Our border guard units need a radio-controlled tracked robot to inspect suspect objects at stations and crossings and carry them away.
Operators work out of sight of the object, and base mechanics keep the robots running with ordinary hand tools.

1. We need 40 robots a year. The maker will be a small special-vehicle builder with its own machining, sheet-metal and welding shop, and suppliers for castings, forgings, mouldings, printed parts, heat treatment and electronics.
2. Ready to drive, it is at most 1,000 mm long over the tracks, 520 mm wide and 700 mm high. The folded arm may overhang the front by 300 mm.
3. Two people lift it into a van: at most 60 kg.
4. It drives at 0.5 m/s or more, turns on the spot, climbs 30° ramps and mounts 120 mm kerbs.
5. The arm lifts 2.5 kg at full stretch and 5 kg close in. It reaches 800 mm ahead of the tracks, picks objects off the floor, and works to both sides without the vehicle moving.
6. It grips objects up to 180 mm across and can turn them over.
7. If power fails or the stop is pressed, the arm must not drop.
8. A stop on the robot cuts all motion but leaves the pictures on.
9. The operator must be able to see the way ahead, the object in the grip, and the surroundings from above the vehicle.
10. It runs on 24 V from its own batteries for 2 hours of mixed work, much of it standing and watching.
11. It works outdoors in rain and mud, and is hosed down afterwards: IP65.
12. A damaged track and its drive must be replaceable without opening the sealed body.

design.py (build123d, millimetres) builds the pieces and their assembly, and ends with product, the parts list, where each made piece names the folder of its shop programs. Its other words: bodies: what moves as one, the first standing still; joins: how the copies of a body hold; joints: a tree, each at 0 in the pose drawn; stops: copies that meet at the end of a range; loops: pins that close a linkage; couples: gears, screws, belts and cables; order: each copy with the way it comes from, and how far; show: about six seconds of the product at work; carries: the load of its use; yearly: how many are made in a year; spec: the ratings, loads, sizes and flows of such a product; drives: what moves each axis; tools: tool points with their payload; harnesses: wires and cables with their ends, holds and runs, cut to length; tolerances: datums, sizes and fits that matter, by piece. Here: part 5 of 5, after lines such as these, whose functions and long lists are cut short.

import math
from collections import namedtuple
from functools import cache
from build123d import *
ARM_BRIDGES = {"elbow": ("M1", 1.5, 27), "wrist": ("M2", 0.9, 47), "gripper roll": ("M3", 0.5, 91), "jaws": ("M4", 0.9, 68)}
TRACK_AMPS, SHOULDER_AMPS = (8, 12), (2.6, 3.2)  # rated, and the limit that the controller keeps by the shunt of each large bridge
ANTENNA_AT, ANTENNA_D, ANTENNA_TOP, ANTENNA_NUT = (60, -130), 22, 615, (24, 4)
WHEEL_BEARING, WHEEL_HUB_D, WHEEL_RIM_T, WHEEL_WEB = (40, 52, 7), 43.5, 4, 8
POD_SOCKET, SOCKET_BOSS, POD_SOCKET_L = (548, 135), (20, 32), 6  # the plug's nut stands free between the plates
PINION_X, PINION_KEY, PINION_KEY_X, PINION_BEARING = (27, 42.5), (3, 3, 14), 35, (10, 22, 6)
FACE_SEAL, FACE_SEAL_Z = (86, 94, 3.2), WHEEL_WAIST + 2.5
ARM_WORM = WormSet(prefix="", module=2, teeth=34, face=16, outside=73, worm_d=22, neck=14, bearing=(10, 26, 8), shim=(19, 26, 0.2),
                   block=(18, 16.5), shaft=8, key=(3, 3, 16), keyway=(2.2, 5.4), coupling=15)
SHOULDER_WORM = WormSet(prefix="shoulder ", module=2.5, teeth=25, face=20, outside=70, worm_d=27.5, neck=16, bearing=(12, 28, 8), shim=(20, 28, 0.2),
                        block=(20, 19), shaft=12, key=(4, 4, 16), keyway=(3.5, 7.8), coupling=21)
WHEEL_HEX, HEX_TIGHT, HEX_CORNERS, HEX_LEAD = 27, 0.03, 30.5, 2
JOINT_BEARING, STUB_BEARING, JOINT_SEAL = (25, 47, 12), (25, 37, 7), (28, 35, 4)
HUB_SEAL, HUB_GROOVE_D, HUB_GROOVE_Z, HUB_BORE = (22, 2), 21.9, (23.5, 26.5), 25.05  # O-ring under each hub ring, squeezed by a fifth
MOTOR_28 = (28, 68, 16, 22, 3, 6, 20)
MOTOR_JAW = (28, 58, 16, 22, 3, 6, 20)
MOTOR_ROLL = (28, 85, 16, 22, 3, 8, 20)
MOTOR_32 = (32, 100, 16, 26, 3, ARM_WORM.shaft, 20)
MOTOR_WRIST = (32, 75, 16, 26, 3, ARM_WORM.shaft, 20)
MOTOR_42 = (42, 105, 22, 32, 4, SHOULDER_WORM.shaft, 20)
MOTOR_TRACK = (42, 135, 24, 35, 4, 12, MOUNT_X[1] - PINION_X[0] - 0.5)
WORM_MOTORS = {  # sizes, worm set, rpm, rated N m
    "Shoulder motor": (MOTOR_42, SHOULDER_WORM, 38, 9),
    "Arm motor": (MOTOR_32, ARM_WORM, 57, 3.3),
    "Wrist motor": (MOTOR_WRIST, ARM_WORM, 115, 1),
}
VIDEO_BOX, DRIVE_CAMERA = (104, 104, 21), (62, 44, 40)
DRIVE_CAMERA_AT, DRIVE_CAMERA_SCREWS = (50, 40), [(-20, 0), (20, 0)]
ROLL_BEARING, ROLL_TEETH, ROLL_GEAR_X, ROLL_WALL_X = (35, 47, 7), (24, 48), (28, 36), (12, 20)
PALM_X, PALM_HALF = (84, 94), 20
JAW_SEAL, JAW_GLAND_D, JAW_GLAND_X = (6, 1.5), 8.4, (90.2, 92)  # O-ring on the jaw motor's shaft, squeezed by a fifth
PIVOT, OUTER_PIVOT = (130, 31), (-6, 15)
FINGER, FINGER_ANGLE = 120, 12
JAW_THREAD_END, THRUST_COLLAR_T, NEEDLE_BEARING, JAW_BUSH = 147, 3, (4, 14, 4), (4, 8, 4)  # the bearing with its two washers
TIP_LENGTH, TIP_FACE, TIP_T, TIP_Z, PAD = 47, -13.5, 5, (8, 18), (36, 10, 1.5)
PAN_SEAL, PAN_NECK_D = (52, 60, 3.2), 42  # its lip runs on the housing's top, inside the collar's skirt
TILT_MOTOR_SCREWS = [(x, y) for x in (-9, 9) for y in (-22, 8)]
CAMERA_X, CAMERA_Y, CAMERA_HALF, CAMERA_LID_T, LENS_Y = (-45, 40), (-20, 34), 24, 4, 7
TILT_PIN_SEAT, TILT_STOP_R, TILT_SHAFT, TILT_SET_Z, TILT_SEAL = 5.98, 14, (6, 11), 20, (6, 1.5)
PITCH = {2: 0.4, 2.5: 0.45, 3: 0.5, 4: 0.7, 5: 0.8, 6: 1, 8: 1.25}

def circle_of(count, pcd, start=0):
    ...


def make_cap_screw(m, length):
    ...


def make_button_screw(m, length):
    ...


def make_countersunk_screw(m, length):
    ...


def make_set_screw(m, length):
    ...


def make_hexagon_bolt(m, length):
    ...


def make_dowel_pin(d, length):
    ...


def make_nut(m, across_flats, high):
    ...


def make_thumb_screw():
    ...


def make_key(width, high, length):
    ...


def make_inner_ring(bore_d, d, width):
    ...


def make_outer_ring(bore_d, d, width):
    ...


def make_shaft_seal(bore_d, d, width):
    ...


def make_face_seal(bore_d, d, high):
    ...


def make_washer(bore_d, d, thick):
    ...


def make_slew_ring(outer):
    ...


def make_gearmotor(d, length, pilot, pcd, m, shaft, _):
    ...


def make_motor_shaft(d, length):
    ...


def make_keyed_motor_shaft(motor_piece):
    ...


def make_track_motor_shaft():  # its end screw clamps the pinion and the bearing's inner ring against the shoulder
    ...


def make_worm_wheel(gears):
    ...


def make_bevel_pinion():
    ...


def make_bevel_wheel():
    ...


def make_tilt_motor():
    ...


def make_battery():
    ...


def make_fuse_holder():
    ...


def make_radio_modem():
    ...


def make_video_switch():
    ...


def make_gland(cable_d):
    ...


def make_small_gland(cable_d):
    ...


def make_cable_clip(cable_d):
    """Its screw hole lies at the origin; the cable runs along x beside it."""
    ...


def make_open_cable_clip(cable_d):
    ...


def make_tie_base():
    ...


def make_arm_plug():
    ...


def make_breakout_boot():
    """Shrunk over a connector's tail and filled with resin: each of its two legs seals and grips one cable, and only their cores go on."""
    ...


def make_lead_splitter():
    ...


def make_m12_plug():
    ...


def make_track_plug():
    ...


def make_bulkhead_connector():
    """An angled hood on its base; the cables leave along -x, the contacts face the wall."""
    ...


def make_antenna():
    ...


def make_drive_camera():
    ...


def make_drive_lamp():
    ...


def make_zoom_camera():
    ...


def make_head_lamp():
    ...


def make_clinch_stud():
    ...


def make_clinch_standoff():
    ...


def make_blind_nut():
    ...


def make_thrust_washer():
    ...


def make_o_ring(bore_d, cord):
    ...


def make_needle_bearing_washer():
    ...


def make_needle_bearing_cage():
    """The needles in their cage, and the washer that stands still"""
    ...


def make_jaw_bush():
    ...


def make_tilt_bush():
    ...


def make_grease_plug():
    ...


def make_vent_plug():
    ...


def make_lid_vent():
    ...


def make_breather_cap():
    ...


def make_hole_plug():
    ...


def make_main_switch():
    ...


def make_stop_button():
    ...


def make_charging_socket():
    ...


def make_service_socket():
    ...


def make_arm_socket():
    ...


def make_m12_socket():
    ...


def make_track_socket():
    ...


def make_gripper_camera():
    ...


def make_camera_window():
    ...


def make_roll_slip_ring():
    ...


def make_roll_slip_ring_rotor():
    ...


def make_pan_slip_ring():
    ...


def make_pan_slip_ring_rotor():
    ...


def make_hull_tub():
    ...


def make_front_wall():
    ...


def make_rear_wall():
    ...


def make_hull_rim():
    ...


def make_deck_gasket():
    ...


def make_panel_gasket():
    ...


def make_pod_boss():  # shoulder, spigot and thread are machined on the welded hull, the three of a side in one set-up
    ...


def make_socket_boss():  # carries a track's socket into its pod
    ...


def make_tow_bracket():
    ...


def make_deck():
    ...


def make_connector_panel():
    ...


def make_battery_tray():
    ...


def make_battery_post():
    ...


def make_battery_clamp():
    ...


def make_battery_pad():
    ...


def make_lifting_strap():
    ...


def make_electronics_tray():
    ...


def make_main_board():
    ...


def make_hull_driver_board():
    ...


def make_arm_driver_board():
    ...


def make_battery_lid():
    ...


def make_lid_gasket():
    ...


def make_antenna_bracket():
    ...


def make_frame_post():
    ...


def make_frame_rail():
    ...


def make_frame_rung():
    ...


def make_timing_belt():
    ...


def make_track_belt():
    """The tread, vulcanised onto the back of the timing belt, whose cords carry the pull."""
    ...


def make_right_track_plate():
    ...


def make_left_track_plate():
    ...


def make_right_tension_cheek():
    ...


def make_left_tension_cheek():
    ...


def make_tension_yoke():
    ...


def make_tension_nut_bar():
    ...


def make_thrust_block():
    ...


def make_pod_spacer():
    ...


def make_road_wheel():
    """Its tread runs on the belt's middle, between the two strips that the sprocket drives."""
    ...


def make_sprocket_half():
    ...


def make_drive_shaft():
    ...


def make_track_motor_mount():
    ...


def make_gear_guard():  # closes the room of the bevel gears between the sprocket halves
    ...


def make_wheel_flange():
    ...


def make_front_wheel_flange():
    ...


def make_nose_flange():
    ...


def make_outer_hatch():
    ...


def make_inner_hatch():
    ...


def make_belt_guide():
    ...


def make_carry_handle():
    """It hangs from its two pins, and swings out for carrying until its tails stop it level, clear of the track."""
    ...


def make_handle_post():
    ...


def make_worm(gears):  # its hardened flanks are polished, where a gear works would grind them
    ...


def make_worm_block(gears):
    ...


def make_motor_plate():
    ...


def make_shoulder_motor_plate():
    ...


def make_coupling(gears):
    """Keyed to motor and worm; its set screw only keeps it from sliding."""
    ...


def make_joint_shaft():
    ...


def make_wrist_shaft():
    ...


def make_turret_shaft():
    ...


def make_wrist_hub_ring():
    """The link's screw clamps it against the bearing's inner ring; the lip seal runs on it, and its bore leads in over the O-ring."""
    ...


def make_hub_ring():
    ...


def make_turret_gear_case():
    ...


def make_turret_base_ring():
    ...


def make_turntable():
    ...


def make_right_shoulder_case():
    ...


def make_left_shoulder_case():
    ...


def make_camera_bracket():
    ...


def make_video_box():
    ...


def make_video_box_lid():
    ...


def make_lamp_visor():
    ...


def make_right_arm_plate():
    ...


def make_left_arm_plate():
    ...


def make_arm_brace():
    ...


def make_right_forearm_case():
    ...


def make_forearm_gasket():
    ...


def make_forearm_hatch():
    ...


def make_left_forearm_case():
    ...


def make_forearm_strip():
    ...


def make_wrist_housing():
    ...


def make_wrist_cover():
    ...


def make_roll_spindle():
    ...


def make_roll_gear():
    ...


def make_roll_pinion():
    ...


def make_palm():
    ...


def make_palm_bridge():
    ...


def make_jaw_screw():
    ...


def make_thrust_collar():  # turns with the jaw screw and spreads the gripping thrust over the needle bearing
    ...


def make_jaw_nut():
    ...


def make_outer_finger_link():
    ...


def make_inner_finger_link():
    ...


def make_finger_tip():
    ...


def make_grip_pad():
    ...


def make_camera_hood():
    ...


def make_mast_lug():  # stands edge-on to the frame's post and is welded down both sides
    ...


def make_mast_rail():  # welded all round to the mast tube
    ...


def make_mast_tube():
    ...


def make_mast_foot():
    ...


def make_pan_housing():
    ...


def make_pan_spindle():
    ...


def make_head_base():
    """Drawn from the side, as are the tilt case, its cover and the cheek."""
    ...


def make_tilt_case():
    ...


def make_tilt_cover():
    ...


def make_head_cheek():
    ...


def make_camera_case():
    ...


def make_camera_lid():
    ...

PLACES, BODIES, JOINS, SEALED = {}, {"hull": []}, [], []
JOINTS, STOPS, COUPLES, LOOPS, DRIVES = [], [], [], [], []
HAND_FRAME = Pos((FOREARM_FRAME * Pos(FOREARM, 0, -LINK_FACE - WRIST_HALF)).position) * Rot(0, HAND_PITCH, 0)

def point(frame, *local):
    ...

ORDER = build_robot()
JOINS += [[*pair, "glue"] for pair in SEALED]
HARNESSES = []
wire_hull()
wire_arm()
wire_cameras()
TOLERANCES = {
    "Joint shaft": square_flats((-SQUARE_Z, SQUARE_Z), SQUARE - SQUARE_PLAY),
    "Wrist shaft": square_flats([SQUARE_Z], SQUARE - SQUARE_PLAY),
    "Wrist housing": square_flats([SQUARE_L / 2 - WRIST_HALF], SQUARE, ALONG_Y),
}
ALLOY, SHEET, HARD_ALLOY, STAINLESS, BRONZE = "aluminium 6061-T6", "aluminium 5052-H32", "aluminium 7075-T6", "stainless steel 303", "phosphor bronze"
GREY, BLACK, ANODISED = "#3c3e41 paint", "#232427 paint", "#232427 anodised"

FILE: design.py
MADE = [
    (SHEET, GREY, ["Hull tub", "Front wall", "Rear wall", "Hull rim", "Outer hatch", "Inner hatch"]),
    (SHEET, BLACK, ["Camera bracket", "Video box lid", "Lamp visor"]),
    (SHEET, "aluminium", ["Battery tray", "Battery clamp", "Electronics tray", "Forearm strip"]),
    (ALLOY, GREY, ["Pod boss", "Socket boss", "Deck", "Battery lid", "Right track plate", "Left track plate", "Right tension cheek", "Left tension cheek",
                   "Right shoulder case", "Left shoulder case", "Right forearm case", "Left forearm case", "Forearm hatch", "Arm brace"]),
    (ALLOY, BLACK, ["Tow bracket", "Antenna bracket", "Turret base ring", "Turntable", "Video box", "Wrist housing", "Wrist cover",
                    "Mast tube", "Mast rail", "Mast foot", "Head base", "Tilt case", "Tilt cover", "Head cheek", "Camera case", "Camera lid"]),
    ("structural steel S355", BLACK, ["Frame post", "Frame rail", "Frame rung", "Mast lug"]),
    (ALLOY, ANODISED, ["Road wheel", "Sprocket half", "Wheel flange", "Front wheel flange", "Nose flange", "Tension yoke", "Thrust block", "Pod spacer", "Track motor mount",
                       "Gear guard", "Roll spindle", "Pan spindle", "Pan housing"]),
    (ALLOY, "aluminium", ["Connector panel", "Battery post", "Worm block", "Shoulder worm block", "Motor plate", "Shoulder motor plate", "Turret gear case"]),
    (HARD_ALLOY, GREY, ["Right arm plate", "Left arm plate"]),
    (HARD_ALLOY, ANODISED, ["Palm", "Palm bridge", "Inner finger link", "Outer finger link", "Finger tip"]),
    (STAINLESS, "stainless steel", ["Drive shaft", "Handle post", "Hub ring", "Wrist hub ring", "Roll pinion", "Jaw screw", "Thrust collar"]),
    ("stainless steel 304", "stainless steel", ["Carry handle", "Tension nut bar"]),
    ("alloy steel 42CrMo4", "steel", ["Worm", "Shoulder worm", "Coupling", "Shoulder coupling"]),
    ("alloy steel 42CrMo4", "nickel", ["Joint shaft", "Wrist shaft", "Turret shaft"]),
    (BRONZE, "bronze", ["Roll gear", "Jaw nut"]),
    ("acetal (POM)", "black plastic", ["Belt guide"]),
    ("PA12", "#3c3e41 plastic", ["Camera hood"]),
    ("rubber CR", "#45464a rubber", ["Track belt"]),
    ("fabric", "black fabric", ["Lifting strap"]),
    ("foam", "black rubber", ["Deck gasket", "Lid gasket", "Panel gasket", "Forearm gasket", "Battery pad"]),  # closed-cell EPDM
    ("rubber NBR", "black rubber", ["Grip pad"]),
    ("FR4", "green", ["Main board", "Hull driver board", "Arm driver board"]),
]
SCREW_STANDARDS = {"Cap screw": ("ISO4762", "blackened steel"), "Button screw": ("ISO7380", "stainless steel"), "Black button screw": ("ISO7380", "blackened steel"),
                   "Bright cap screw": ("ISO4762", "stainless steel"), "Countersunk screw": ("ISO10642", "blackened steel"),
                   "Set screw": ("ISO4026", "zinc steel"), "Dowel pin": ("ISO2338", "stainless steel")}


def thread(male, d, start, end, pitch=None):
    return {"male": male, "d": d, "pitch": pitch or PITCH[d], "from": list(start), "to": list(end)}


def bought(name, material, finish, grams, *threads):
    return {"bought": name, "material": material, "finish": finish, "grams": grams, **({"threads": list(threads)} if threads else {})}


def screwed_in(name, finish, grams, d, length, *more, pitch=1, material="brass"):
    return bought(name, material, finish, grams, thread(True, d, (0, 0, 0), (0, 0, -length), pitch), *more)


def gearmotor(piece, sizes, rating, grams):
    name = f"planetary gear motor {sizes[0]} mm, 24 V, {rating}"
    holes = [thread(False, sizes[4], (x, y, 0), (x, y, -7)) for x, y in circle_of(4, sizes[3], 45)]
    return {piece: bought(name, "steel", "blackened steel", grams, *holes), piece + " shaft": bought(name, "steel C45", "steel", round(sizes[5] ** 2 * (sizes[6] + 8) / 162))}


def worm_motor(piece, amps, grams):
    sizes, _, rpm, torque = WORM_MOTORS[piece]
    return gearmotor(piece, sizes, f"{rpm} rpm, {torque} N m, {amps} A, shaft {sizes[5]} keyed, multi-turn absolute encoder without battery, 10 to 30 V, RS-485", grams)


def worm_wheel(gears, grams):
    return bought(f"throated worm wheel module {gears.module}, {gears.teeth} teeth, {gears.face} wide, for a right-hand worm of {gears.worm_d}, one start, CuSn12Ni, hexagon bore {WHEEL_HEX}",
                  BRONZE, "bronze", grams)


def rings(kind, name, outer_grams, inner_grams):
    return {f"{kind} {part} ring": bought(name, "bearing steel", "ground steel", grams) for part, grams in (("outer", outer_grams), ("inner", inner_grams))}


PIECES = {name: {"folder": name.lower().replace(" ", "_"), "material": material, "finish": finish} for material, finish, names in MADE for name in names}
PIECES["Jaw screw"]["threads"] = [thread(True, 8, (0, 0, PALM_X[1] + 21), (0, 0, JAW_THREAD_END))]
PIECES["Jaw nut"]["threads"] = [thread(False, 8, (-6, 0, 0), (6, 0, 0))]
for fastener in PLACES:
    family, _, size = fastener.rpartition(" ")
    if family in SCREW_STANDARDS:
        PIECES[fastener] = {"bought": f"{SCREW_STANDARDS[family][0]} {size}", "finish": SCREW_STANDARDS[family][1]}
        if family != "Set screw":  # those are hardened steel; all others are A2, the dark ones black-oxidised
            PIECES[fastener]["material"] = "stainless steel 304"
TILT_MOTOR = "worm gear motor 24 V, 5 rpm, 1 N m, 0.2 A, 40 x 28, shaft 6 mm, self-locking"
ROLL_SLIP_RING, PAN_SLIP_RING = "capsule slip ring 16 mm, 2 ways, 2 A, jacketed lead", "through-bore slip ring 14 x 48 x 12, 10 ways, 2 A, two on 75 ohm coax, two on a screened pair"
M12_PLUG = "M12 cable socket, A-coded, 12 ways, angled, screened, solder cups, gland for 4 to 6 mm, 30 V, 1.5 A, IP67"
PIECES.update({
    **gearmotor("Track motor", MOTOR_TRACK, "200 W, 21 to 1, 330 rpm, 3.8 N m, 8 A, IP65, shaft 12 stepped to 10 and keyed, with spring-applied brake", 1050),
    **worm_motor("Shoulder motor", SHOULDER_AMPS[0], 720),
    **worm_motor("Arm motor", ARM_BRIDGES["elbow"][1], 380),
    **worm_motor("Wrist motor", ARM_BRIDGES["wrist"][1], 270),
    **gearmotor("Roll motor", MOTOR_ROLL, "20 rpm, 2.5 N m, 0.5 A, IP65", 230),
    **gearmotor("Jaw motor", MOTOR_JAW, "60 rpm, 2 N m, 0.9 A", 180),
    **gearmotor("Pan motor", MOTOR_28, "8 rpm, 1 N m, 0.2 A", 170),
    "Tilt motor": bought(TILT_MOTOR, "zinc", "zinc steel", 95, *[thread(False, 3, (x, y, 0), (x, y, -6)) for x, y in TILT_MOTOR_SCREWS]),
    "Tilt motor shaft": bought(TILT_MOTOR, "steel C45", "steel", 4),
    **rings("Wheel bearing", "thin section bearing 40 x 52 x 7, radial, sealed (6808-2RS C3)", 18, 14),
    **rings("Pan bearing", "thin section bearing 40 x 52 x 7, four-point, sealed", 18, 14),
    **rings("Roll bearing", "thin section bearing 35 x 47 x 7, radial (6807)", 16, 12),
    **rings("Joint bearing", "BEARING 6005", 52, 28),
    **rings("Stub bearing", "BEARING 6805", 13, 9),
    **rings("Pinion bearing", "BEARING 6900", 6, 3),
    **rings("Worm bearing", "angular contact ball bearing 10 x 26 x 8 (7000 B)", 13, 6),
    **rings("Shoulder worm bearing", "angular contact ball bearing 12 x 28 x 8 (7001 B)", 14, 7),
    **rings("Slewing bearing", "bolted crossed roller bearing 55 x 120 x 15, both rings counterbored, sealed, static 29.5 kN", 631, 369),
    "Worm wheel": worm_wheel(ARM_WORM, 440),
    "Shoulder worm wheel": worm_wheel(SHOULDER_WORM, 420),
    "Worm shim": bought("shim ring DIN988 19 x 26 x 0.2", "spring steel", "steel", 0.4),
    "Shoulder worm shim": bought("shim ring DIN988 20 x 28 x 0.2", "spring steel", "steel", 0.5),
    "Timing belt": bought("endless timing belt ISO 5296 750 H, 150 teeth, 66 wide, aramid cords, nylon-faced teeth", "rubber CR", "#45464a rubber", 540),
    "Bevel pinion": bought("bevel gear module 1.5, 18 teeth, 1 to 3, bore 10, keyway 3, hardened", "steel C45", "steel", 35),
    "Pinion washer": bought("large washer ISO7093 4.3 x 12 x 1", "stainless steel 304", "stainless steel", 0.8),
    "Face seal": bought("axial lip seal 86 x 94 x 3.2, nbr", "rubber NBR", "black rubber", 3),
    "Pan seal": bought("axial lip seal 52 x 60 x 3.2, nbr", "rubber NBR", "black rubber", 2),
    "Bevel wheel": bought("bevel gear module 1.5, 54 teeth, 3 to 1, bore 15, keyway 5, hardened", "steel C45", "steel", 320),
    "Joint seal": bought("rotary shaft seal 28 x 35 x 4, nbr", "rubber NBR", "black rubber", 3),
    "Roll seal": bought("rotary shaft seal 35 x 47 x 7, type A, nbr", "rubber NBR", "black rubber", 11),
    **{f"Key {size}": bought(f"parallel key DIN6885 A {size.replace('x', ' x ')}, steel C45", "steel C45", "steel", grams)
       for size, grams in (("5x5x32", 6), ("5x5x12", 2), ("4x4x16", 2), ("3x3x16", 1), ("3x3x14", 1))},
    "Jaw bush": bought("sintered plain bush 4 x 8 x 4", "sintered bronze", "bronze", 1),
    **{f"Needle bearing {part}": bought("needle thrust bearing AXK 0414 with two washers AS 0414, 4 x 14 x 4, static 8 kN", "bearing steel", "ground steel", grams)
       for part, grams in (("cage", 2), ("washer", 1))},
    "Thrust washer": bought("thrust washer 6 x 14 x 1, bronze", "phosphor bronze", "bronze", 1),
    "Tilt seal": {"bought": "ORING 6x1.5", "material": "rubber NBR"},
    "Jaw seal": {"bought": "ORING 6x1.5", "material": "rubber NBR"},
    "Hub seal": {"bought": "ORING 22x2", "material": "rubber NBR"},
    "Tilt bush": bought("flanged plain bush 6 x 8 x 6, flange 12, plastic", "acetal (POM)", "grey plastic", 0.3),
    "Jack screw": {"bought": "ISO4017 M8x30", "finish": "blackened steel", "material": "stainless steel 304"},
    "Jack nut": {"bought": "ISO4035 M8", "finish": "blackened steel", "material": "stainless steel 304"},
    "Antenna nut": bought("lock nut M12x1, hexagon 24, 4 thick, brass", "brass", "nickel", 13, thread(False, 12, (0, 0, 0), (0, 0, ANTENNA_NUT[1]), 1)),
    "Tray nut": {"bought": "ISO4032 M4"},
    "Clinch stud": {"bought": "STUD M4x12"},
    "Clinch standoff": {"bought": "STANDOFF M3x8"},
    "Blind nut": bought("closed-end self-clinching nut M5, watertight", "stainless steel 303", "stainless steel", 2, thread(False, 5, (0, 0, -1.4), (0, 0, 8.5))),
    "Panel nut M16": bought("thin panel nut M16x1, hexagon 19, 2.5 thick, brass", "brass", "nickel", 2, thread(False, 16, (0, 0, 0), (0, 0, 2.5), 1)),
    "Panel nut M20": bought("thin panel nut M20x1.5, hexagon 24, 3 thick, brass", "brass", "nickel", 5, thread(False, 20, (0, 0, 0), (0, 0, 3), 1.5)),
    "Fuse holder": bought("blade fuse holder with two 6.3 tabs and a 30 A fuse, 32 V", "PBT-GF30 V0", "black plastic", 14),
    "Lid vent": screwed_in("high-flow vent M20 x 1.5, 1.8 cm2 open, with its O-ring, IP66", "black plastic", 6, 20, 8, pitch=1.5, material="PA6"),
    "Breather cap": screwed_in("breather cap M20 x 1.5, 1.8 cm2 open, with its O-ring, IP66", "#26222e plastic", 12, 20, 10, pitch=1.5, material="PA6"),
    "Grease plug": screwed_in("screw plug M5 with a sealing head", "black plastic", 1, 5, 3.5, pitch=0.8, material="PA6"),
    "Thumb screw M5x45": screwed_in("knurled thumb screw M5 x 45", "stainless steel", 20, 5, 45, pitch=0.8, material="stainless steel 304"),
    "Vent plug": screwed_in("pressure equalising vent plug M5, IP67", "black plastic", 2, 5, 4, pitch=0.8, material="PA6"),
    "Hole plug": bought("hole plug for 11 mm, rubber", "rubber EPDM", "black rubber", 1),
    "Track socket": screwed_in("M12 power panel connector, T-coded, 4 ways, M16 x 1 fixing thread, with its O-ring, 63 V, 12 A, IP67", "nickel", 24, 16, 10,
                               thread(True, 12, (0, 0, POD_SOCKET_L), (0, 0, POD_SOCKET_L + 5), 1)),
    "Track plug": bought("M12 power cable plug, T-coded, 4 ways, angled, 63 V, 12 A, IP67", "PA6", "black plastic", 22, thread(False, 12, (0, 0, 0), (0, 0, 5), 1)),
    "Aerial gland": screwed_in("low one-piece gland M12 x 1.5 for cable of 3 to 5 mm, long thread, IP68", "black plastic", 4, 12, 10, pitch=1.5, material="PA6"),
    **{f"Cable clip {d}": bought(f"moulded nylon cable clamp for {d} mm, short foot, M4", "PA6", "black plastic", 1) for d in (6, 12)},
    "Head gland": screwed_in("miniature gland M8 for cable of 3 to 5 mm, IP67", "nickel", 3, 8, 5, pitch=1.25),
    "Lead gland": screwed_in("miniature gland M8 for cable of 2 to 3.5 mm, IP67", "nickel", 3, 8, 5, pitch=1.25),
    "Tie base": bought("bonded base for a cable tie, 19 x 19, nylon", "PA6", "black plastic", 1),
    "Open cable clip 6": bought("open nylon snap clip for a 6 mm cable, short foot, M4", "PA6", "black plastic", 1),
    "Battery": bought("sealed lead-acid battery 12 V, 12 Ah, 151 x 98 x 95, 6.3 tabs", "ABS", "dark grey plastic", 3700),
    "Radio modem": bought("radio modem 868 MHz with video transmitter 2.4 GHz, 12 V, 0.6 A, one SMA", "aluminium", "aluminium", 110),
    "Video switch": bought("video selector module, three inputs, with overlay, 12 V, 0.1 A", "aluminium", "aluminium", 40),
    "Antenna": screwed_in("dual-band rod antenna 868 MHz and 2.4 GHz, 22 x 404, M12 x 1 stud, with its lead", "#2c2d31 plastic", 190, 12, 12, material="PVC"),
    "Main switch": screwed_in("rotary main switch 16 mm, with its O-ring, 30 V, 5 A, IP67", "black plastic", 22, 16, 10),
    "Stop button": screwed_in("emergency stop button 16 mm, 30 mm head, twist release, 1 NC, with its O-ring, 30 V, 3 A, IP67", "#6e1612 plastic", 24, 16, 10),
    "Charging socket": screwed_in("charging socket M20, 2 pins, 30 V, 5 A, with screw cap and its O-ring, IP67", "nickel", 45, 20, 10, pitch=1.5),
    "Service socket": screwed_in("service socket M16, 3 pins, with screw cap and its O-ring, IP67", "nickel", 28, 16, 10),
    "Arm socket": screwed_in("circular connector M20, 8 pins, panel, with its O-ring, 60 V, 7.5 A, IP67", "#b9ad8c nickel", 42, 20, 10, thread(True, 18, (0, 0, 22), (0, 0, 28), 1), pitch=1.5),
    "Arm plug": bought("circular cable plug M20, 8 pins, angled, gland for 5 to 8 mm, 60 V, 7.5 A, IP67", "zinc", "#26272b plastic", 70, thread(False, 18, (0, 0, 0), (0, 0, 6), 1)),
    "M12 socket": screwed_in("M12 panel connector with pins, A-coded, 12 ways, M12 x 1 fixing thread, with its O-ring, 30 V, 1.5 A", "nickel", 10, 12, 6, thread(True, 12, (0, 0, 3), (0, 0, 8), 1)),
    "M12 plug": bought(M12_PLUG, "PA6", "black plastic", 16, thread(False, 12, (0, 0, 0), (0, 0, 5), 1)),
    "Yellow M12 plug": bought(M12_PLUG, "PA6", "#f0b21a plastic", 16, thread(False, 12, (0, 0, 0), (0, 0, 5), 1)),
    "Bulkhead connector": bought("bulkhead connector with angled hood and its O-ring, 8 pins, 60 V, 7.5 A, IP67", "zinc", "#55585e paint", 65),
    "Breakout boot": bought("heat-shrink breakout boot, adhesive-lined, 13 mm to two legs of 6 mm", "rubber EPDM", "black rubber", 4),
    "Lead splitter": bought("resin-filled cable splitter, one cable to three, with a solder terminal strip of 8 ways and a fixing ear, IP68", "PA6", "black plastic", 13),
    "Roll slip ring": bought(ROLL_SLIP_RING, "PA6", "black plastic", 12),
    "Roll slip ring rotor": bought(ROLL_SLIP_RING, "PA6", "black plastic", 3),
    "Pan slip ring": bought(PAN_SLIP_RING, "PA6", "black plastic", 25),
    "Pan slip ring rotor": bought(PAN_SLIP_RING, "PA6", "black plastic", 12),
    "Drive camera": bought("colour camera 12 V, 0.1 A, wide angle, IP67", "aluminium", "black paint", 170,
                           *[thread(False, 4, (x, 0, z0), (x, 0, z1)) for x, _ in DRIVE_CAMERA_SCREWS for z0, z1 in ((0, 8), (DRIVE_CAMERA[2], DRIVE_CAMERA[2] - 8))]),
    "Drive lamp": bought("LED lamp 12 V, 3 W, IP67", "aluminium", "black paint", 55),
    "Gripper camera": bought("bullet camera 14 x 45, 12 V, 0.1 A, IP67", "aluminium", "black paint", 20),
    "Zoom camera": bought("zoom camera module 10 x, 12 V, 0.2 A, zoom and focus by RS-485", "steel", "zinc steel", 110,
                          *[thread(False, 3, (x, LENS_Y, CAMERA_LID_T - CAMERA_HALF), (x, LENS_Y, -14)) for x in (-14, 14)]),
    "Camera window": bought("glass disc 30 x 2", "glass", "clear", 4),
    "Head lamp": screwed_in("LED spot lamp 12 V, 5 W, IP67, M8 stud", "#33363b paint", 95, 8, 9, pitch=1.25, material="aluminium"),
})
PIECES["Track motor shaft"]["threads"] = [thread(False, 4, (0, 0, MOTOR_TRACK[6]), (0, 0, MOTOR_TRACK[6] - 10))]


def copies(piece, shape):
    return [place * shape for place in PLACES[piece]]


if __name__ == "__main__":
    assembly = Compound(children=[
        *copies("Hull tub", make_hull_tub()),  # Hull tub
        *copies("Front wall", make_front_wall()),  # Front wall
        *copies("Rear wall", make_rear_wall()),  # Rear wall
        *copies("Hull rim", make_hull_rim()),  # Hull rim
        *copies("Outer hatch", make_outer_hatch()),  # Outer hatch
        *copies("Inner hatch", make_inner_hatch()),  # Inner hatch
        *copies("Camera bracket", make_camera_bracket()),  # Camera bracket
        *copies("Video box lid", make_video_box_lid()),  # Video box lid
        *copies("Lamp visor", make_lamp_visor()),  # Lamp visor
        *copies("Battery tray", make_battery_tray()),  # Battery tray
        *copies("Battery clamp", make_battery_clamp()),  # Battery clamp
        *copies("Electronics tray", make_electronics_tray()),  # Electronics tray
        *copies("Pod boss", make_pod_boss()),  # Pod boss
        *copies("Socket boss", make_socket_boss()),  # Socket boss
        *copies("Deck", make_deck()),  # Deck
        *copies("Battery lid", make_battery_lid()),  # Battery lid
        *copies("Right track plate", make_right_track_plate()),  # Right track plate
        *copies("Left track plate", make_left_track_plate()),  # Left track plate
        *copies("Right tension cheek", make_right_tension_cheek()),  # Right tension cheek
        *copies("Left tension cheek", make_left_tension_cheek()),  # Left tension cheek
        *copies("Right shoulder case", make_right_shoulder_case()),  # Right shoulder case
        *copies("Left shoulder case", make_left_shoulder_case()),  # Left shoulder case
        *copies("Right forearm case", make_right_forearm_case()),  # Right forearm case
        *copies("Left forearm case", make_left_forearm_case()),  # Left forearm case
        *copies("Forearm hatch", make_forearm_hatch()),  # Forearm hatch
        *copies("Arm brace", make_arm_brace()),  # Arm brace
        *copies("Tow bracket", make_tow_bracket()),  # Tow bracket
        *copies("Antenna bracket", make_antenna_bracket()),  # Antenna bracket
        *copies("Frame post", make_frame_post()),  # Frame post
        *copies("Frame rail", make_frame_rail()),  # Frame rail
        *copies("Frame rung", make_frame_rung()),  # Frame rung
        *copies("Turret base ring", make_turret_base_ring()),  # Turret base ring
        *copies("Turntable", make_turntable()),  # Turntable
        *copies("Video box", make_video_box()),  # Video box
        *copies("Wrist housing", make_wrist_housing()),  # Wrist housing
        *copies("Wrist cover", make_wrist_cover()),  # Wrist cover
        *copies("Mast lug", make_mast_lug()),  # Mast lug
        *copies("Mast rail", make_mast_rail()),  # Mast rail
        *copies("Mast tube", make_mast_tube()),  # Mast tube
        *copies("Mast foot", make_mast_foot()),  # Mast foot
        *copies("Pan housing", make_pan_housing()),  # Pan housing
        *copies("Head base", make_head_base()),  # Head base
        *copies("Tilt case", make_tilt_case()),  # Tilt case
        *copies("Tilt cover", make_tilt_cover()),  # Tilt cover
        *copies("Head cheek", make_head_cheek()),  # Head cheek
        *copies("Camera case", make_camera_case()),  # Camera case
        *copies("Camera lid", make_camera_lid()),  # Camera lid

        *copies("Road wheel", make_road_wheel()),  # Road wheel
        *copies("Sprocket half", make_sprocket_half()),  # Sprocket half
        *copies("Wheel flange", make_wheel_flange()),  # Wheel flange
        *copies("Front wheel flange", make_front_wheel_flange()),  # Front wheel flange
        *copies("Nose flange", make_nose_flange()),  # Nose flange
        *copies("Tension yoke", make_tension_yoke()),  # Tension yoke
        *copies("Tension nut bar", make_tension_nut_bar()),  # Tension nut bar
        *copies("Thrust block", make_thrust_block()),  # Thrust block
        *copies("Pod spacer", make_pod_spacer()),  # Pod spacer
        *copies("Track motor mount", make_track_motor_mount()),  # Track motor mount
        *copies("Gear guard", make_gear_guard()),  # Gear guard
        *copies("Roll spindle", make_roll_spindle()),  # Roll spindle
        *copies("Pan spindle", make_pan_spindle()),  # Pan spindle
        *copies("Connector panel", make_connector_panel()),  # Connector panel
        *copies("Battery post", make_battery_post()),  # Battery post
        *copies("Worm block", make_worm_block(ARM_WORM)),  # Worm block
        *copies("Shoulder worm block", make_worm_block(SHOULDER_WORM)),  # Shoulder worm block
        *copies("Motor plate", make_motor_plate()),  # Motor plate
        *copies("Shoulder motor plate", make_shoulder_motor_plate()),  # Shoulder motor plate
        *copies("Turret gear case", make_turret_gear_case()),  # Turret gear case
        *copies("Right arm plate", make_right_arm_plate()),  # Right arm plate
        *copies("Left arm plate", make_left_arm_plate()),  # Left arm plate
        *copies("Palm", make_palm()),  # Palm
        *copies("Palm bridge", make_palm_bridge()),  # Palm bridge
        *copies("Inner finger link", make_inner_finger_link()),  # Inner finger link
        *copies("Outer finger link", make_outer_finger_link()),  # Outer finger link
        *copies("Finger tip", make_finger_tip()),  # Finger tip
        *copies("Drive shaft", make_drive_shaft()),  # Drive shaft
        *copies("Handle post", make_handle_post()),  # Handle post
        *copies("Coupling", make_coupling(ARM_WORM)),  # Coupling
        *copies("Shoulder coupling", make_coupling(SHOULDER_WORM)),  # Shoulder coupling
        *copies("Hub ring", make_hub_ring()),  # Hub ring
        *copies("Wrist hub ring", make_wrist_hub_ring()),  # Wrist hub ring
        *copies("Roll pinion", make_roll_pinion()),  # Roll pinion
        *copies("Jaw screw", make_jaw_screw()),  # Jaw screw
        *copies("Thrust collar", make_thrust_collar()),  # Thrust collar
        *copies("Carry handle", make_carry_handle()),  # Carry handle
        *copies("Forearm strip", make_forearm_strip()),  # Forearm strip
        *copies("Lifting strap", make_lifting_strap()),  # Lifting strap
        *copies("Worm", make_worm(ARM_WORM)),  # Worm
        *copies("Shoulder worm", make_worm(SHOULDER_WORM)),  # Shoulder worm
        *copies("Joint shaft", make_joint_shaft()),  # Joint shaft
        *copies("Wrist shaft", make_wrist_shaft()),  # Wrist shaft
        *copies("Turret shaft", make_turret_shaft()),  # Turret shaft
        *copies("Worm wheel", make_worm_wheel(ARM_WORM)),  # Worm wheel
        *copies("Shoulder worm wheel", make_worm_wheel(SHOULDER_WORM)),  # Shoulder worm wheel
        *copies("Roll gear", make_roll_gear()),  # Roll gear
        *copies("Jaw nut", make_jaw_nut()),  # Jaw nut
        *copies("Belt guide", make_belt_guide()),  # Belt guide
        *copies("Camera hood", make_camera_hood()),  # Camera hood
        *copies("Track belt", make_track_belt()),  # Track belt
        *copies("Deck gasket", make_deck_gasket()),  # Deck gasket
        *copies("Lid gasket", make_lid_gasket()),  # Lid gasket
        *copies("Panel gasket", make_panel_gasket()),  # Panel gasket
        *copies("Forearm gasket", make_forearm_gasket()),  # Forearm gasket
        *copies("Battery pad", make_battery_pad()),  # Battery pad
        *copies("Grip pad", make_grip_pad()),  # Grip pad
        *copies("Main board", make_main_board()),  # Main board
        *copies("Hull driver board", make_hull_driver_board()),  # Hull driver board
        *copies("Arm driver board", make_arm_driver_board()),  # Arm driver board
        *copies("Button screw M5x16", make_button_screw(5, 16)),  # Button screw M5x16
        *copies("Cap screw M3x6", make_cap_screw(3, 6)),  # Cap screw M3x6
        *copies("Cap screw M4x10", make_cap_screw(4, 10)),  # Cap screw M4x10
        *copies("Button screw M3x5", make_button_screw(3, 5)),  # Button screw M3x5
        *copies("Dowel pin 6x16", make_dowel_pin(6, 16)),  # Dowel pin 6x16
        *copies("Cap screw M3x16", make_cap_screw(3, 16)),  # Cap screw M3x16
        *copies("Cap screw M4x12", make_cap_screw(4, 12)),  # Cap screw M4x12
        *copies("Dowel pin 3x12", make_dowel_pin(3, 12)),  # Dowel pin 3x12
        *copies("Countersunk screw M4x16", make_countersunk_screw(4, 16)),  # Countersunk screw M4x16
        *copies("Bright cap screw M5x70", make_cap_screw(5, 70)),  # Bright cap screw M5x70
        *copies("Button screw M4x8", make_button_screw(4, 8)),  # Button screw M4x8
        *copies("Countersunk screw M3x12", make_countersunk_screw(3, 12)),  # Countersunk screw M3x12
        *copies("Button screw M6x12", make_button_screw(6, 12)),  # Button screw M6x12
        *copies("Button screw M4x12", make_button_screw(4, 12)),  # Button screw M4x12
        *copies("Button screw M8x80", make_button_screw(8, 80)),  # Button screw M8x80
        *copies("Cap screw M5x16", make_cap_screw(5, 16)),  # Cap screw M5x16
        *copies("Set screw M6x6", make_set_screw(6, 6)),  # Set screw M6x6
        *copies("Dowel pin 3x10", make_dowel_pin(3, 10)),  # Dowel pin 3x10
        *copies("Cap screw M3x25", make_cap_screw(3, 25)),  # Cap screw M3x25
        *copies("Cap screw M3x8", make_cap_screw(3, 8)),  # Cap screw M3x8
        *copies("Countersunk screw M4x12", make_countersunk_screw(4, 12)),  # Countersunk screw M4x12
        *copies("Dowel pin 5x10", make_dowel_pin(5, 10)),  # Dowel pin 5x10
        *copies("Cap screw M3x10", make_cap_screw(3, 10)),  # Cap screw M3x10
        *copies("Cap screw M4x20", make_cap_screw(4, 20)),  # Cap screw M4x20
        *copies("Countersunk screw M4x14", make_countersunk_screw(4, 14)),  # Countersunk screw M4x14
        *copies("Cap screw M3x20", make_cap_screw(3, 20)),  # Cap screw M3x20
        *copies("Countersunk screw M3x10", make_countersunk_screw(3, 10)),  # Countersunk screw M3x10
        *copies("Countersunk screw M3x30", make_countersunk_screw(3, 30)),  # Countersunk screw M3x30
        *copies("Button screw M4x6", make_button_screw(4, 6)),  # Button screw M4x6
        *copies("Cap screw M3x14", make_cap_screw(3, 14)),  # Cap screw M3x14
        *copies("Set screw M4x5", make_set_screw(4, 5)),  # Set screw M4x5
        *copies("Cap screw M6x16", make_cap_screw(6, 16)),  # Cap screw M6x16
        *copies("Cap screw M3x12", make_cap_screw(3, 12)),  # Cap screw M3x12
        *copies("Set screw M3x4", make_set_screw(3, 4)),  # Set screw M3x4
        *copies("Dowel pin 4x30", make_dowel_pin(4, 30)),  # Dowel pin 4x30
        *copies("Dowel pin 4x40", make_dowel_pin(4, 40)),  # Dowel pin 4x40
        *copies("Set screw M4x8", make_set_screw(4, 8)),  # Set screw M4x8
        *copies("Black button screw M6x12", make_button_screw(6, 12)),  # Black button screw M6x12
        *copies("Button screw M6x16", make_button_screw(6, 16)),  # Button screw M6x16
        *copies("Countersunk screw M3x20", make_countersunk_screw(3, 20)),  # Countersunk screw M3x20
        *copies("Countersunk screw M3x8", make_countersunk_screw(3, 8)),  # Countersunk screw M3x8
        *copies("Button screw M4x10", make_button_screw(4, 10)),  # Button screw M4x10
        *copies("Button screw M5x12", make_button_screw(5, 12)),  # Button screw M5x12
        *copies("Cap screw M6x20", make_cap_screw(6, 20)),  # Cap screw M6x20
        *copies("Dowel pin 6x12", make_dowel_pin(6, 12)),  # Dowel pin 6x12
        *copies("Dowel pin 4x10", make_dowel_pin(4, 10)),  # Dowel pin 4x10
        *copies("Set screw M3x5", make_set_screw(3, 5)),  # Set screw M3x5
        *copies("Set screw M4x6", make_set_screw(4, 6)),  # Set screw M4x6
        *copies("Set screw M4x12", make_set_screw(4, 12)),  # Set screw M4x12
        *copies("Countersunk screw M4x30", make_countersunk_screw(4, 30)),  # Countersunk screw M4x30
        *copies("Cap screw M5x60", make_cap_screw(5, 60)),  # Cap screw M5x60
        *copies("Cap screw M5x45", make_cap_screw(5, 45)),  # Cap screw M5x45
        *copies("Track motor", make_gearmotor(*MOTOR_TRACK)),  # Track motor
        *copies("Track motor shaft", make_track_motor_shaft()),  # Track motor shaft
        *copies("Shoulder motor", make_gearmotor(*MOTOR_42)),  # Shoulder motor
        *copies("Shoulder motor shaft", make_keyed_motor_shaft("Shoulder motor")),  # Shoulder motor shaft
        *copies("Arm motor", make_gearmotor(*MOTOR_32)),  # Arm motor
        *copies("Arm motor shaft", make_keyed_motor_shaft("Arm motor")),  # Arm motor shaft
        *copies("Wrist motor", make_gearmotor(*MOTOR_WRIST)),  # Wrist motor
        *copies("Wrist motor shaft", make_keyed_motor_shaft("Wrist motor")),  # Wrist motor shaft
        *copies("Roll motor", make_gearmotor(*MOTOR_ROLL)),  # Roll motor
        *copies("Roll motor shaft", make_motor_shaft(*MOTOR_ROLL[5:])),  # Roll motor shaft
        *copies("Jaw motor", make_gearmotor(*MOTOR_JAW)),  # Jaw motor
        *copies("Jaw motor shaft", make_motor_shaft(*MOTOR_JAW[5:])),  # Jaw motor shaft
        *copies("Pan motor", make_gearmotor(*MOTOR_28)),  # Pan motor
        *copies("Pan motor shaft", make_motor_shaft(*MOTOR_28[5:])),  # Pan motor shaft
        *copies("Tilt motor", make_tilt_motor()),  # Tilt motor
        *copies("Tilt motor shaft", make_motor_shaft(*TILT_SHAFT)),  # Tilt motor shaft
        *copies("Wheel bearing outer ring", make_outer_ring(*WHEEL_BEARING)),  # Wheel bearing outer ring
        *copies("Wheel bearing inner ring", make_inner_ring(*WHEEL_BEARING)),  # Wheel bearing inner ring
        *copies("Pan bearing outer ring", make_outer_ring(*WHEEL_BEARING)),  # Pan bearing outer ring
        *copies("Pan bearing inner ring", make_inner_ring(*WHEEL_BEARING)),  # Pan bearing inner ring
        *copies("Roll bearing outer ring", make_outer_ring(*ROLL_BEARING)),  # Roll bearing outer ring
        *copies("Roll bearing inner ring", make_inner_ring(*ROLL_BEARING)),  # Roll bearing inner ring
        *copies("Joint bearing outer ring", make_outer_ring(*JOINT_BEARING)),  # Joint bearing outer ring
        *copies("Joint bearing inner ring", make_inner_ring(*JOINT_BEARING)),  # Joint bearing inner ring
        *copies("Stub bearing outer ring", make_outer_ring(*STUB_BEARING)),  # Stub bearing outer ring
        *copies("Stub bearing inner ring", make_inner_ring(*STUB_BEARING)),  # Stub bearing inner ring
        *copies("Pinion bearing outer ring", make_outer_ring(*PINION_BEARING)),  # Pinion bearing outer ring
        *copies("Pinion bearing inner ring", make_inner_ring(*PINION_BEARING)),  # Pinion bearing inner ring
        *copies("Worm bearing outer ring", make_outer_ring(*ARM_WORM.bearing)),  # Worm bearing outer ring
        *copies("Shoulder worm bearing outer ring", make_outer_ring(*SHOULDER_WORM.bearing)),  # Shoulder worm bearing outer ring
        *copies("Worm bearing inner ring", make_inner_ring(*ARM_WORM.bearing)),  # Worm bearing inner ring
        *copies("Shoulder worm bearing inner ring", make_inner_ring(*SHOULDER_WORM.bearing)),  # Shoulder worm bearing inner ring
        *copies("Slewing bearing outer ring", make_slew_ring(outer=True)),  # Slewing bearing outer ring
        *copies("Slewing bearing inner ring", make_slew_ring(outer=False)),  # Slewing bearing inner ring
        *copies("Bevel pinion", make_bevel_pinion()),  # Bevel pinion
        *copies("Bevel wheel", make_bevel_wheel()),  # Bevel wheel
        *copies("Joint seal", make_shaft_seal(*JOINT_SEAL)),  # Joint seal
        *copies("Roll seal", make_shaft_seal(*ROLL_BEARING)),  # Roll seal
        *copies("Face seal", make_face_seal(*FACE_SEAL)),  # Face seal
        *copies("Pan seal", make_face_seal(*PAN_SEAL)),  # Pan seal
        *copies("Timing belt", make_timing_belt()),  # Timing belt
        *copies("Worm shim", make_washer(*ARM_WORM.shim)),  # Worm shim
        *copies("Shoulder worm shim", make_washer(*SHOULDER_WORM.shim)),  # Shoulder worm shim
        *copies("Pinion washer", make_washer(4.3, 12, 1)),  # Pinion washer
        *copies("Key 3x3x14", make_key(*PINION_KEY)),  # Key 3x3x14
        *copies("Key 3x3x16", make_key(*ARM_WORM.key)),  # Key 3x3x16
        *copies("Key 4x4x16", make_key(*SHOULDER_WORM.key)),  # Key 4x4x16
        *copies("Key 5x5x32", make_key(5, 5, 32)),  # Key 5x5x32
        *copies("Key 5x5x12", make_key(5, 5, 12)),  # Key 5x5x12
        *copies("Jaw bush", make_jaw_bush()),  # Jaw bush
        *copies("Needle bearing cage", make_needle_bearing_cage()),  # Needle bearing cage
        *copies("Needle bearing washer", make_needle_bearing_washer()),  # Needle bearing washer
        *copies("Thrust washer", make_thrust_washer()),  # Thrust washer
        *copies("Tilt seal", make_o_ring(*TILT_SEAL)),  # Tilt seal
        *copies("Jaw seal", make_o_ring(*JAW_SEAL)),  # Jaw seal
        *copies("Hub seal", make_o_ring(*HUB_SEAL)),  # Hub seal
        *copies("Tilt bush", make_tilt_bush()),  # Tilt bush
        *copies("Jack screw", make_hexagon_bolt(8, 30)),  # Jack screw
        *copies("Jack nut", make_nut(8, 13, 4)),  # Jack nut
        *copies("Antenna nut", make_nut(12, *ANTENNA_NUT)),  # Antenna nut
        *copies("Tray nut", make_nut(4, 7, 3.2)),  # Tray nut
        *copies("Clinch stud", make_clinch_stud()),  # Clinch stud
        *copies("Clinch standoff", make_clinch_standoff()),  # Clinch standoff
        *copies("Blind nut", make_blind_nut()),  # Blind nut
        *copies("Panel nut M16", make_nut(16, 19, 2.5)),  # Panel nut M16
        *copies("Panel nut M20", make_nut(20, 24, 3)),  # Panel nut M20
        *copies("Fuse holder", make_fuse_holder()),  # Fuse holder
        *copies("Lid vent", make_lid_vent()),  # Lid vent
        *copies("Breather cap", make_breather_cap()),  # Breather cap
        *copies("Grease plug", make_grease_plug()),  # Grease plug
        *copies("Thumb screw M5x45", make_thumb_screw()),  # Thumb screw M5x45
        *copies("Vent plug", make_vent_plug()),  # Vent plug
        *copies("Hole plug", make_hole_plug()),  # Hole plug
        *copies("Track socket", make_track_socket()),  # Track socket
        *copies("Track plug", make_track_plug()),  # Track plug
        *copies("Aerial gland", make_gland(3.2)),  # Aerial gland
        *copies("Cable clip 6", make_cable_clip(6)),  # Cable clip 6
        *copies("Cable clip 12", make_cable_clip(12)),  # Cable clip 12
        *copies("Head gland", make_small_gland(5.1)),  # Head gland
        *copies("Lead gland", make_small_gland(2.9)),  # Lead gland
        *copies("Tie base", make_tie_base()),  # Tie base
        *copies("Open cable clip 6", make_open_cable_clip(6)),  # Open cable clip 6
        *copies("Battery", make_battery()),  # Battery
        *copies("Radio modem", make_radio_modem()),  # Radio modem
        *copies("Video switch", make_video_switch()),  # Video switch
        *copies("Antenna", make_antenna()),  # Antenna
        *copies("Main switch", make_main_switch()),  # Main switch
        *copies("Stop button", make_stop_button()),  # Stop button
        *copies("Charging socket", make_charging_socket()),  # Charging socket
        *copies("Service socket", make_service_socket()),  # Service socket
        *copies("Arm socket", make_arm_socket()),  # Arm socket
        *copies("Arm plug", make_arm_plug()),  # Arm plug
        *copies("M12 socket", make_m12_socket()),  # M12 socket
        *copies("M12 plug", make_m12_plug()),  # M12 plug
        *copies("Yellow M12 plug", make_m12_plug()),  # Yellow M12 plug
        *copies("Bulkhead connector", make_bulkhead_connector()),  # Bulkhead connector
        *copies("Breakout boot", make_breakout_boot()),  # Breakout boot
        *copies("Lead splitter", make_lead_splitter()),  # Lead splitter
        *copies("Roll slip ring", make_roll_slip_ring()),  # Roll slip ring
        *copies("Roll slip ring rotor", make_roll_slip_ring_rotor()),  # Roll slip ring rotor
        *copies("Pan slip ring", make_pan_slip_ring()),  # Pan slip ring
        *copies("Pan slip ring rotor", make_pan_slip_ring_rotor()),  # Pan slip ring rotor
        *copies("Drive camera", make_drive_camera()),  # Drive camera
        *copies("Drive lamp", make_drive_lamp()),  # Drive lamp
        *copies("Gripper camera", make_gripper_camera()),  # Gripper camera
        *copies("Zoom camera", make_zoom_camera()),  # Zoom camera
        *copies("Camera window", make_camera_window()),  # Camera window
        *copies("Head lamp", make_head_lamp()),  # Head lamp
    ])

product = {
    "name": "Tracked bomb disposal robot",
    "yearly": 40,
    "pieces": PIECES,
    "bodies": BODIES,
    "joins": JOINS,
    "joints": JOINTS,
    "stops": STOPS,
    "loops": LOOPS,
    "couples": COUPLES,
    "drives": DRIVES,
    "tools": [{"on": "Palm-1", "at": point(HAND_FRAME, PIVOT[0] + FINGER + TIP_LENGTH / 2, 0), "payload_kg": 2.5}],
    "carries": [{"on": ["Finger tip-1", "Finger tip-2"], "newtons": 50}],
    "tolerances": TOLERANCES,
    "harnesses": HARNESSES,
    "order": ORDER,
    "show": [
        {"move": {"right track": 360, "left track": 360, "camera pan": -60, "camera tilt": 20}, "seconds": 1.2},
        {"move": {"shoulder": 95, "elbow": 52, "wrist": 12, "jaws": 9, "camera pan": 0, "camera tilt": 0}, "seconds": 2},
        {"move": {"jaws": -2}, "seconds": 0.6},
        {"move": {"shoulder": 65, "elbow": 80, "wrist": -5, "turret": 60, "gripper roll": 180, "camera pan": 40, "camera tilt": 45}, "seconds": 1.8},
        {"move": {"shoulder": 0, "elbow": 0, "wrist": 0, "turret": 0, "jaws": 0, "camera pan": 0, "camera tilt": 0, "right track": 0, "left track": 0}, "seconds": 1.6},
    ],
    "spec": {"grams": 52000, "volts": 24, "ip": 65, "run_hours": 2},
}
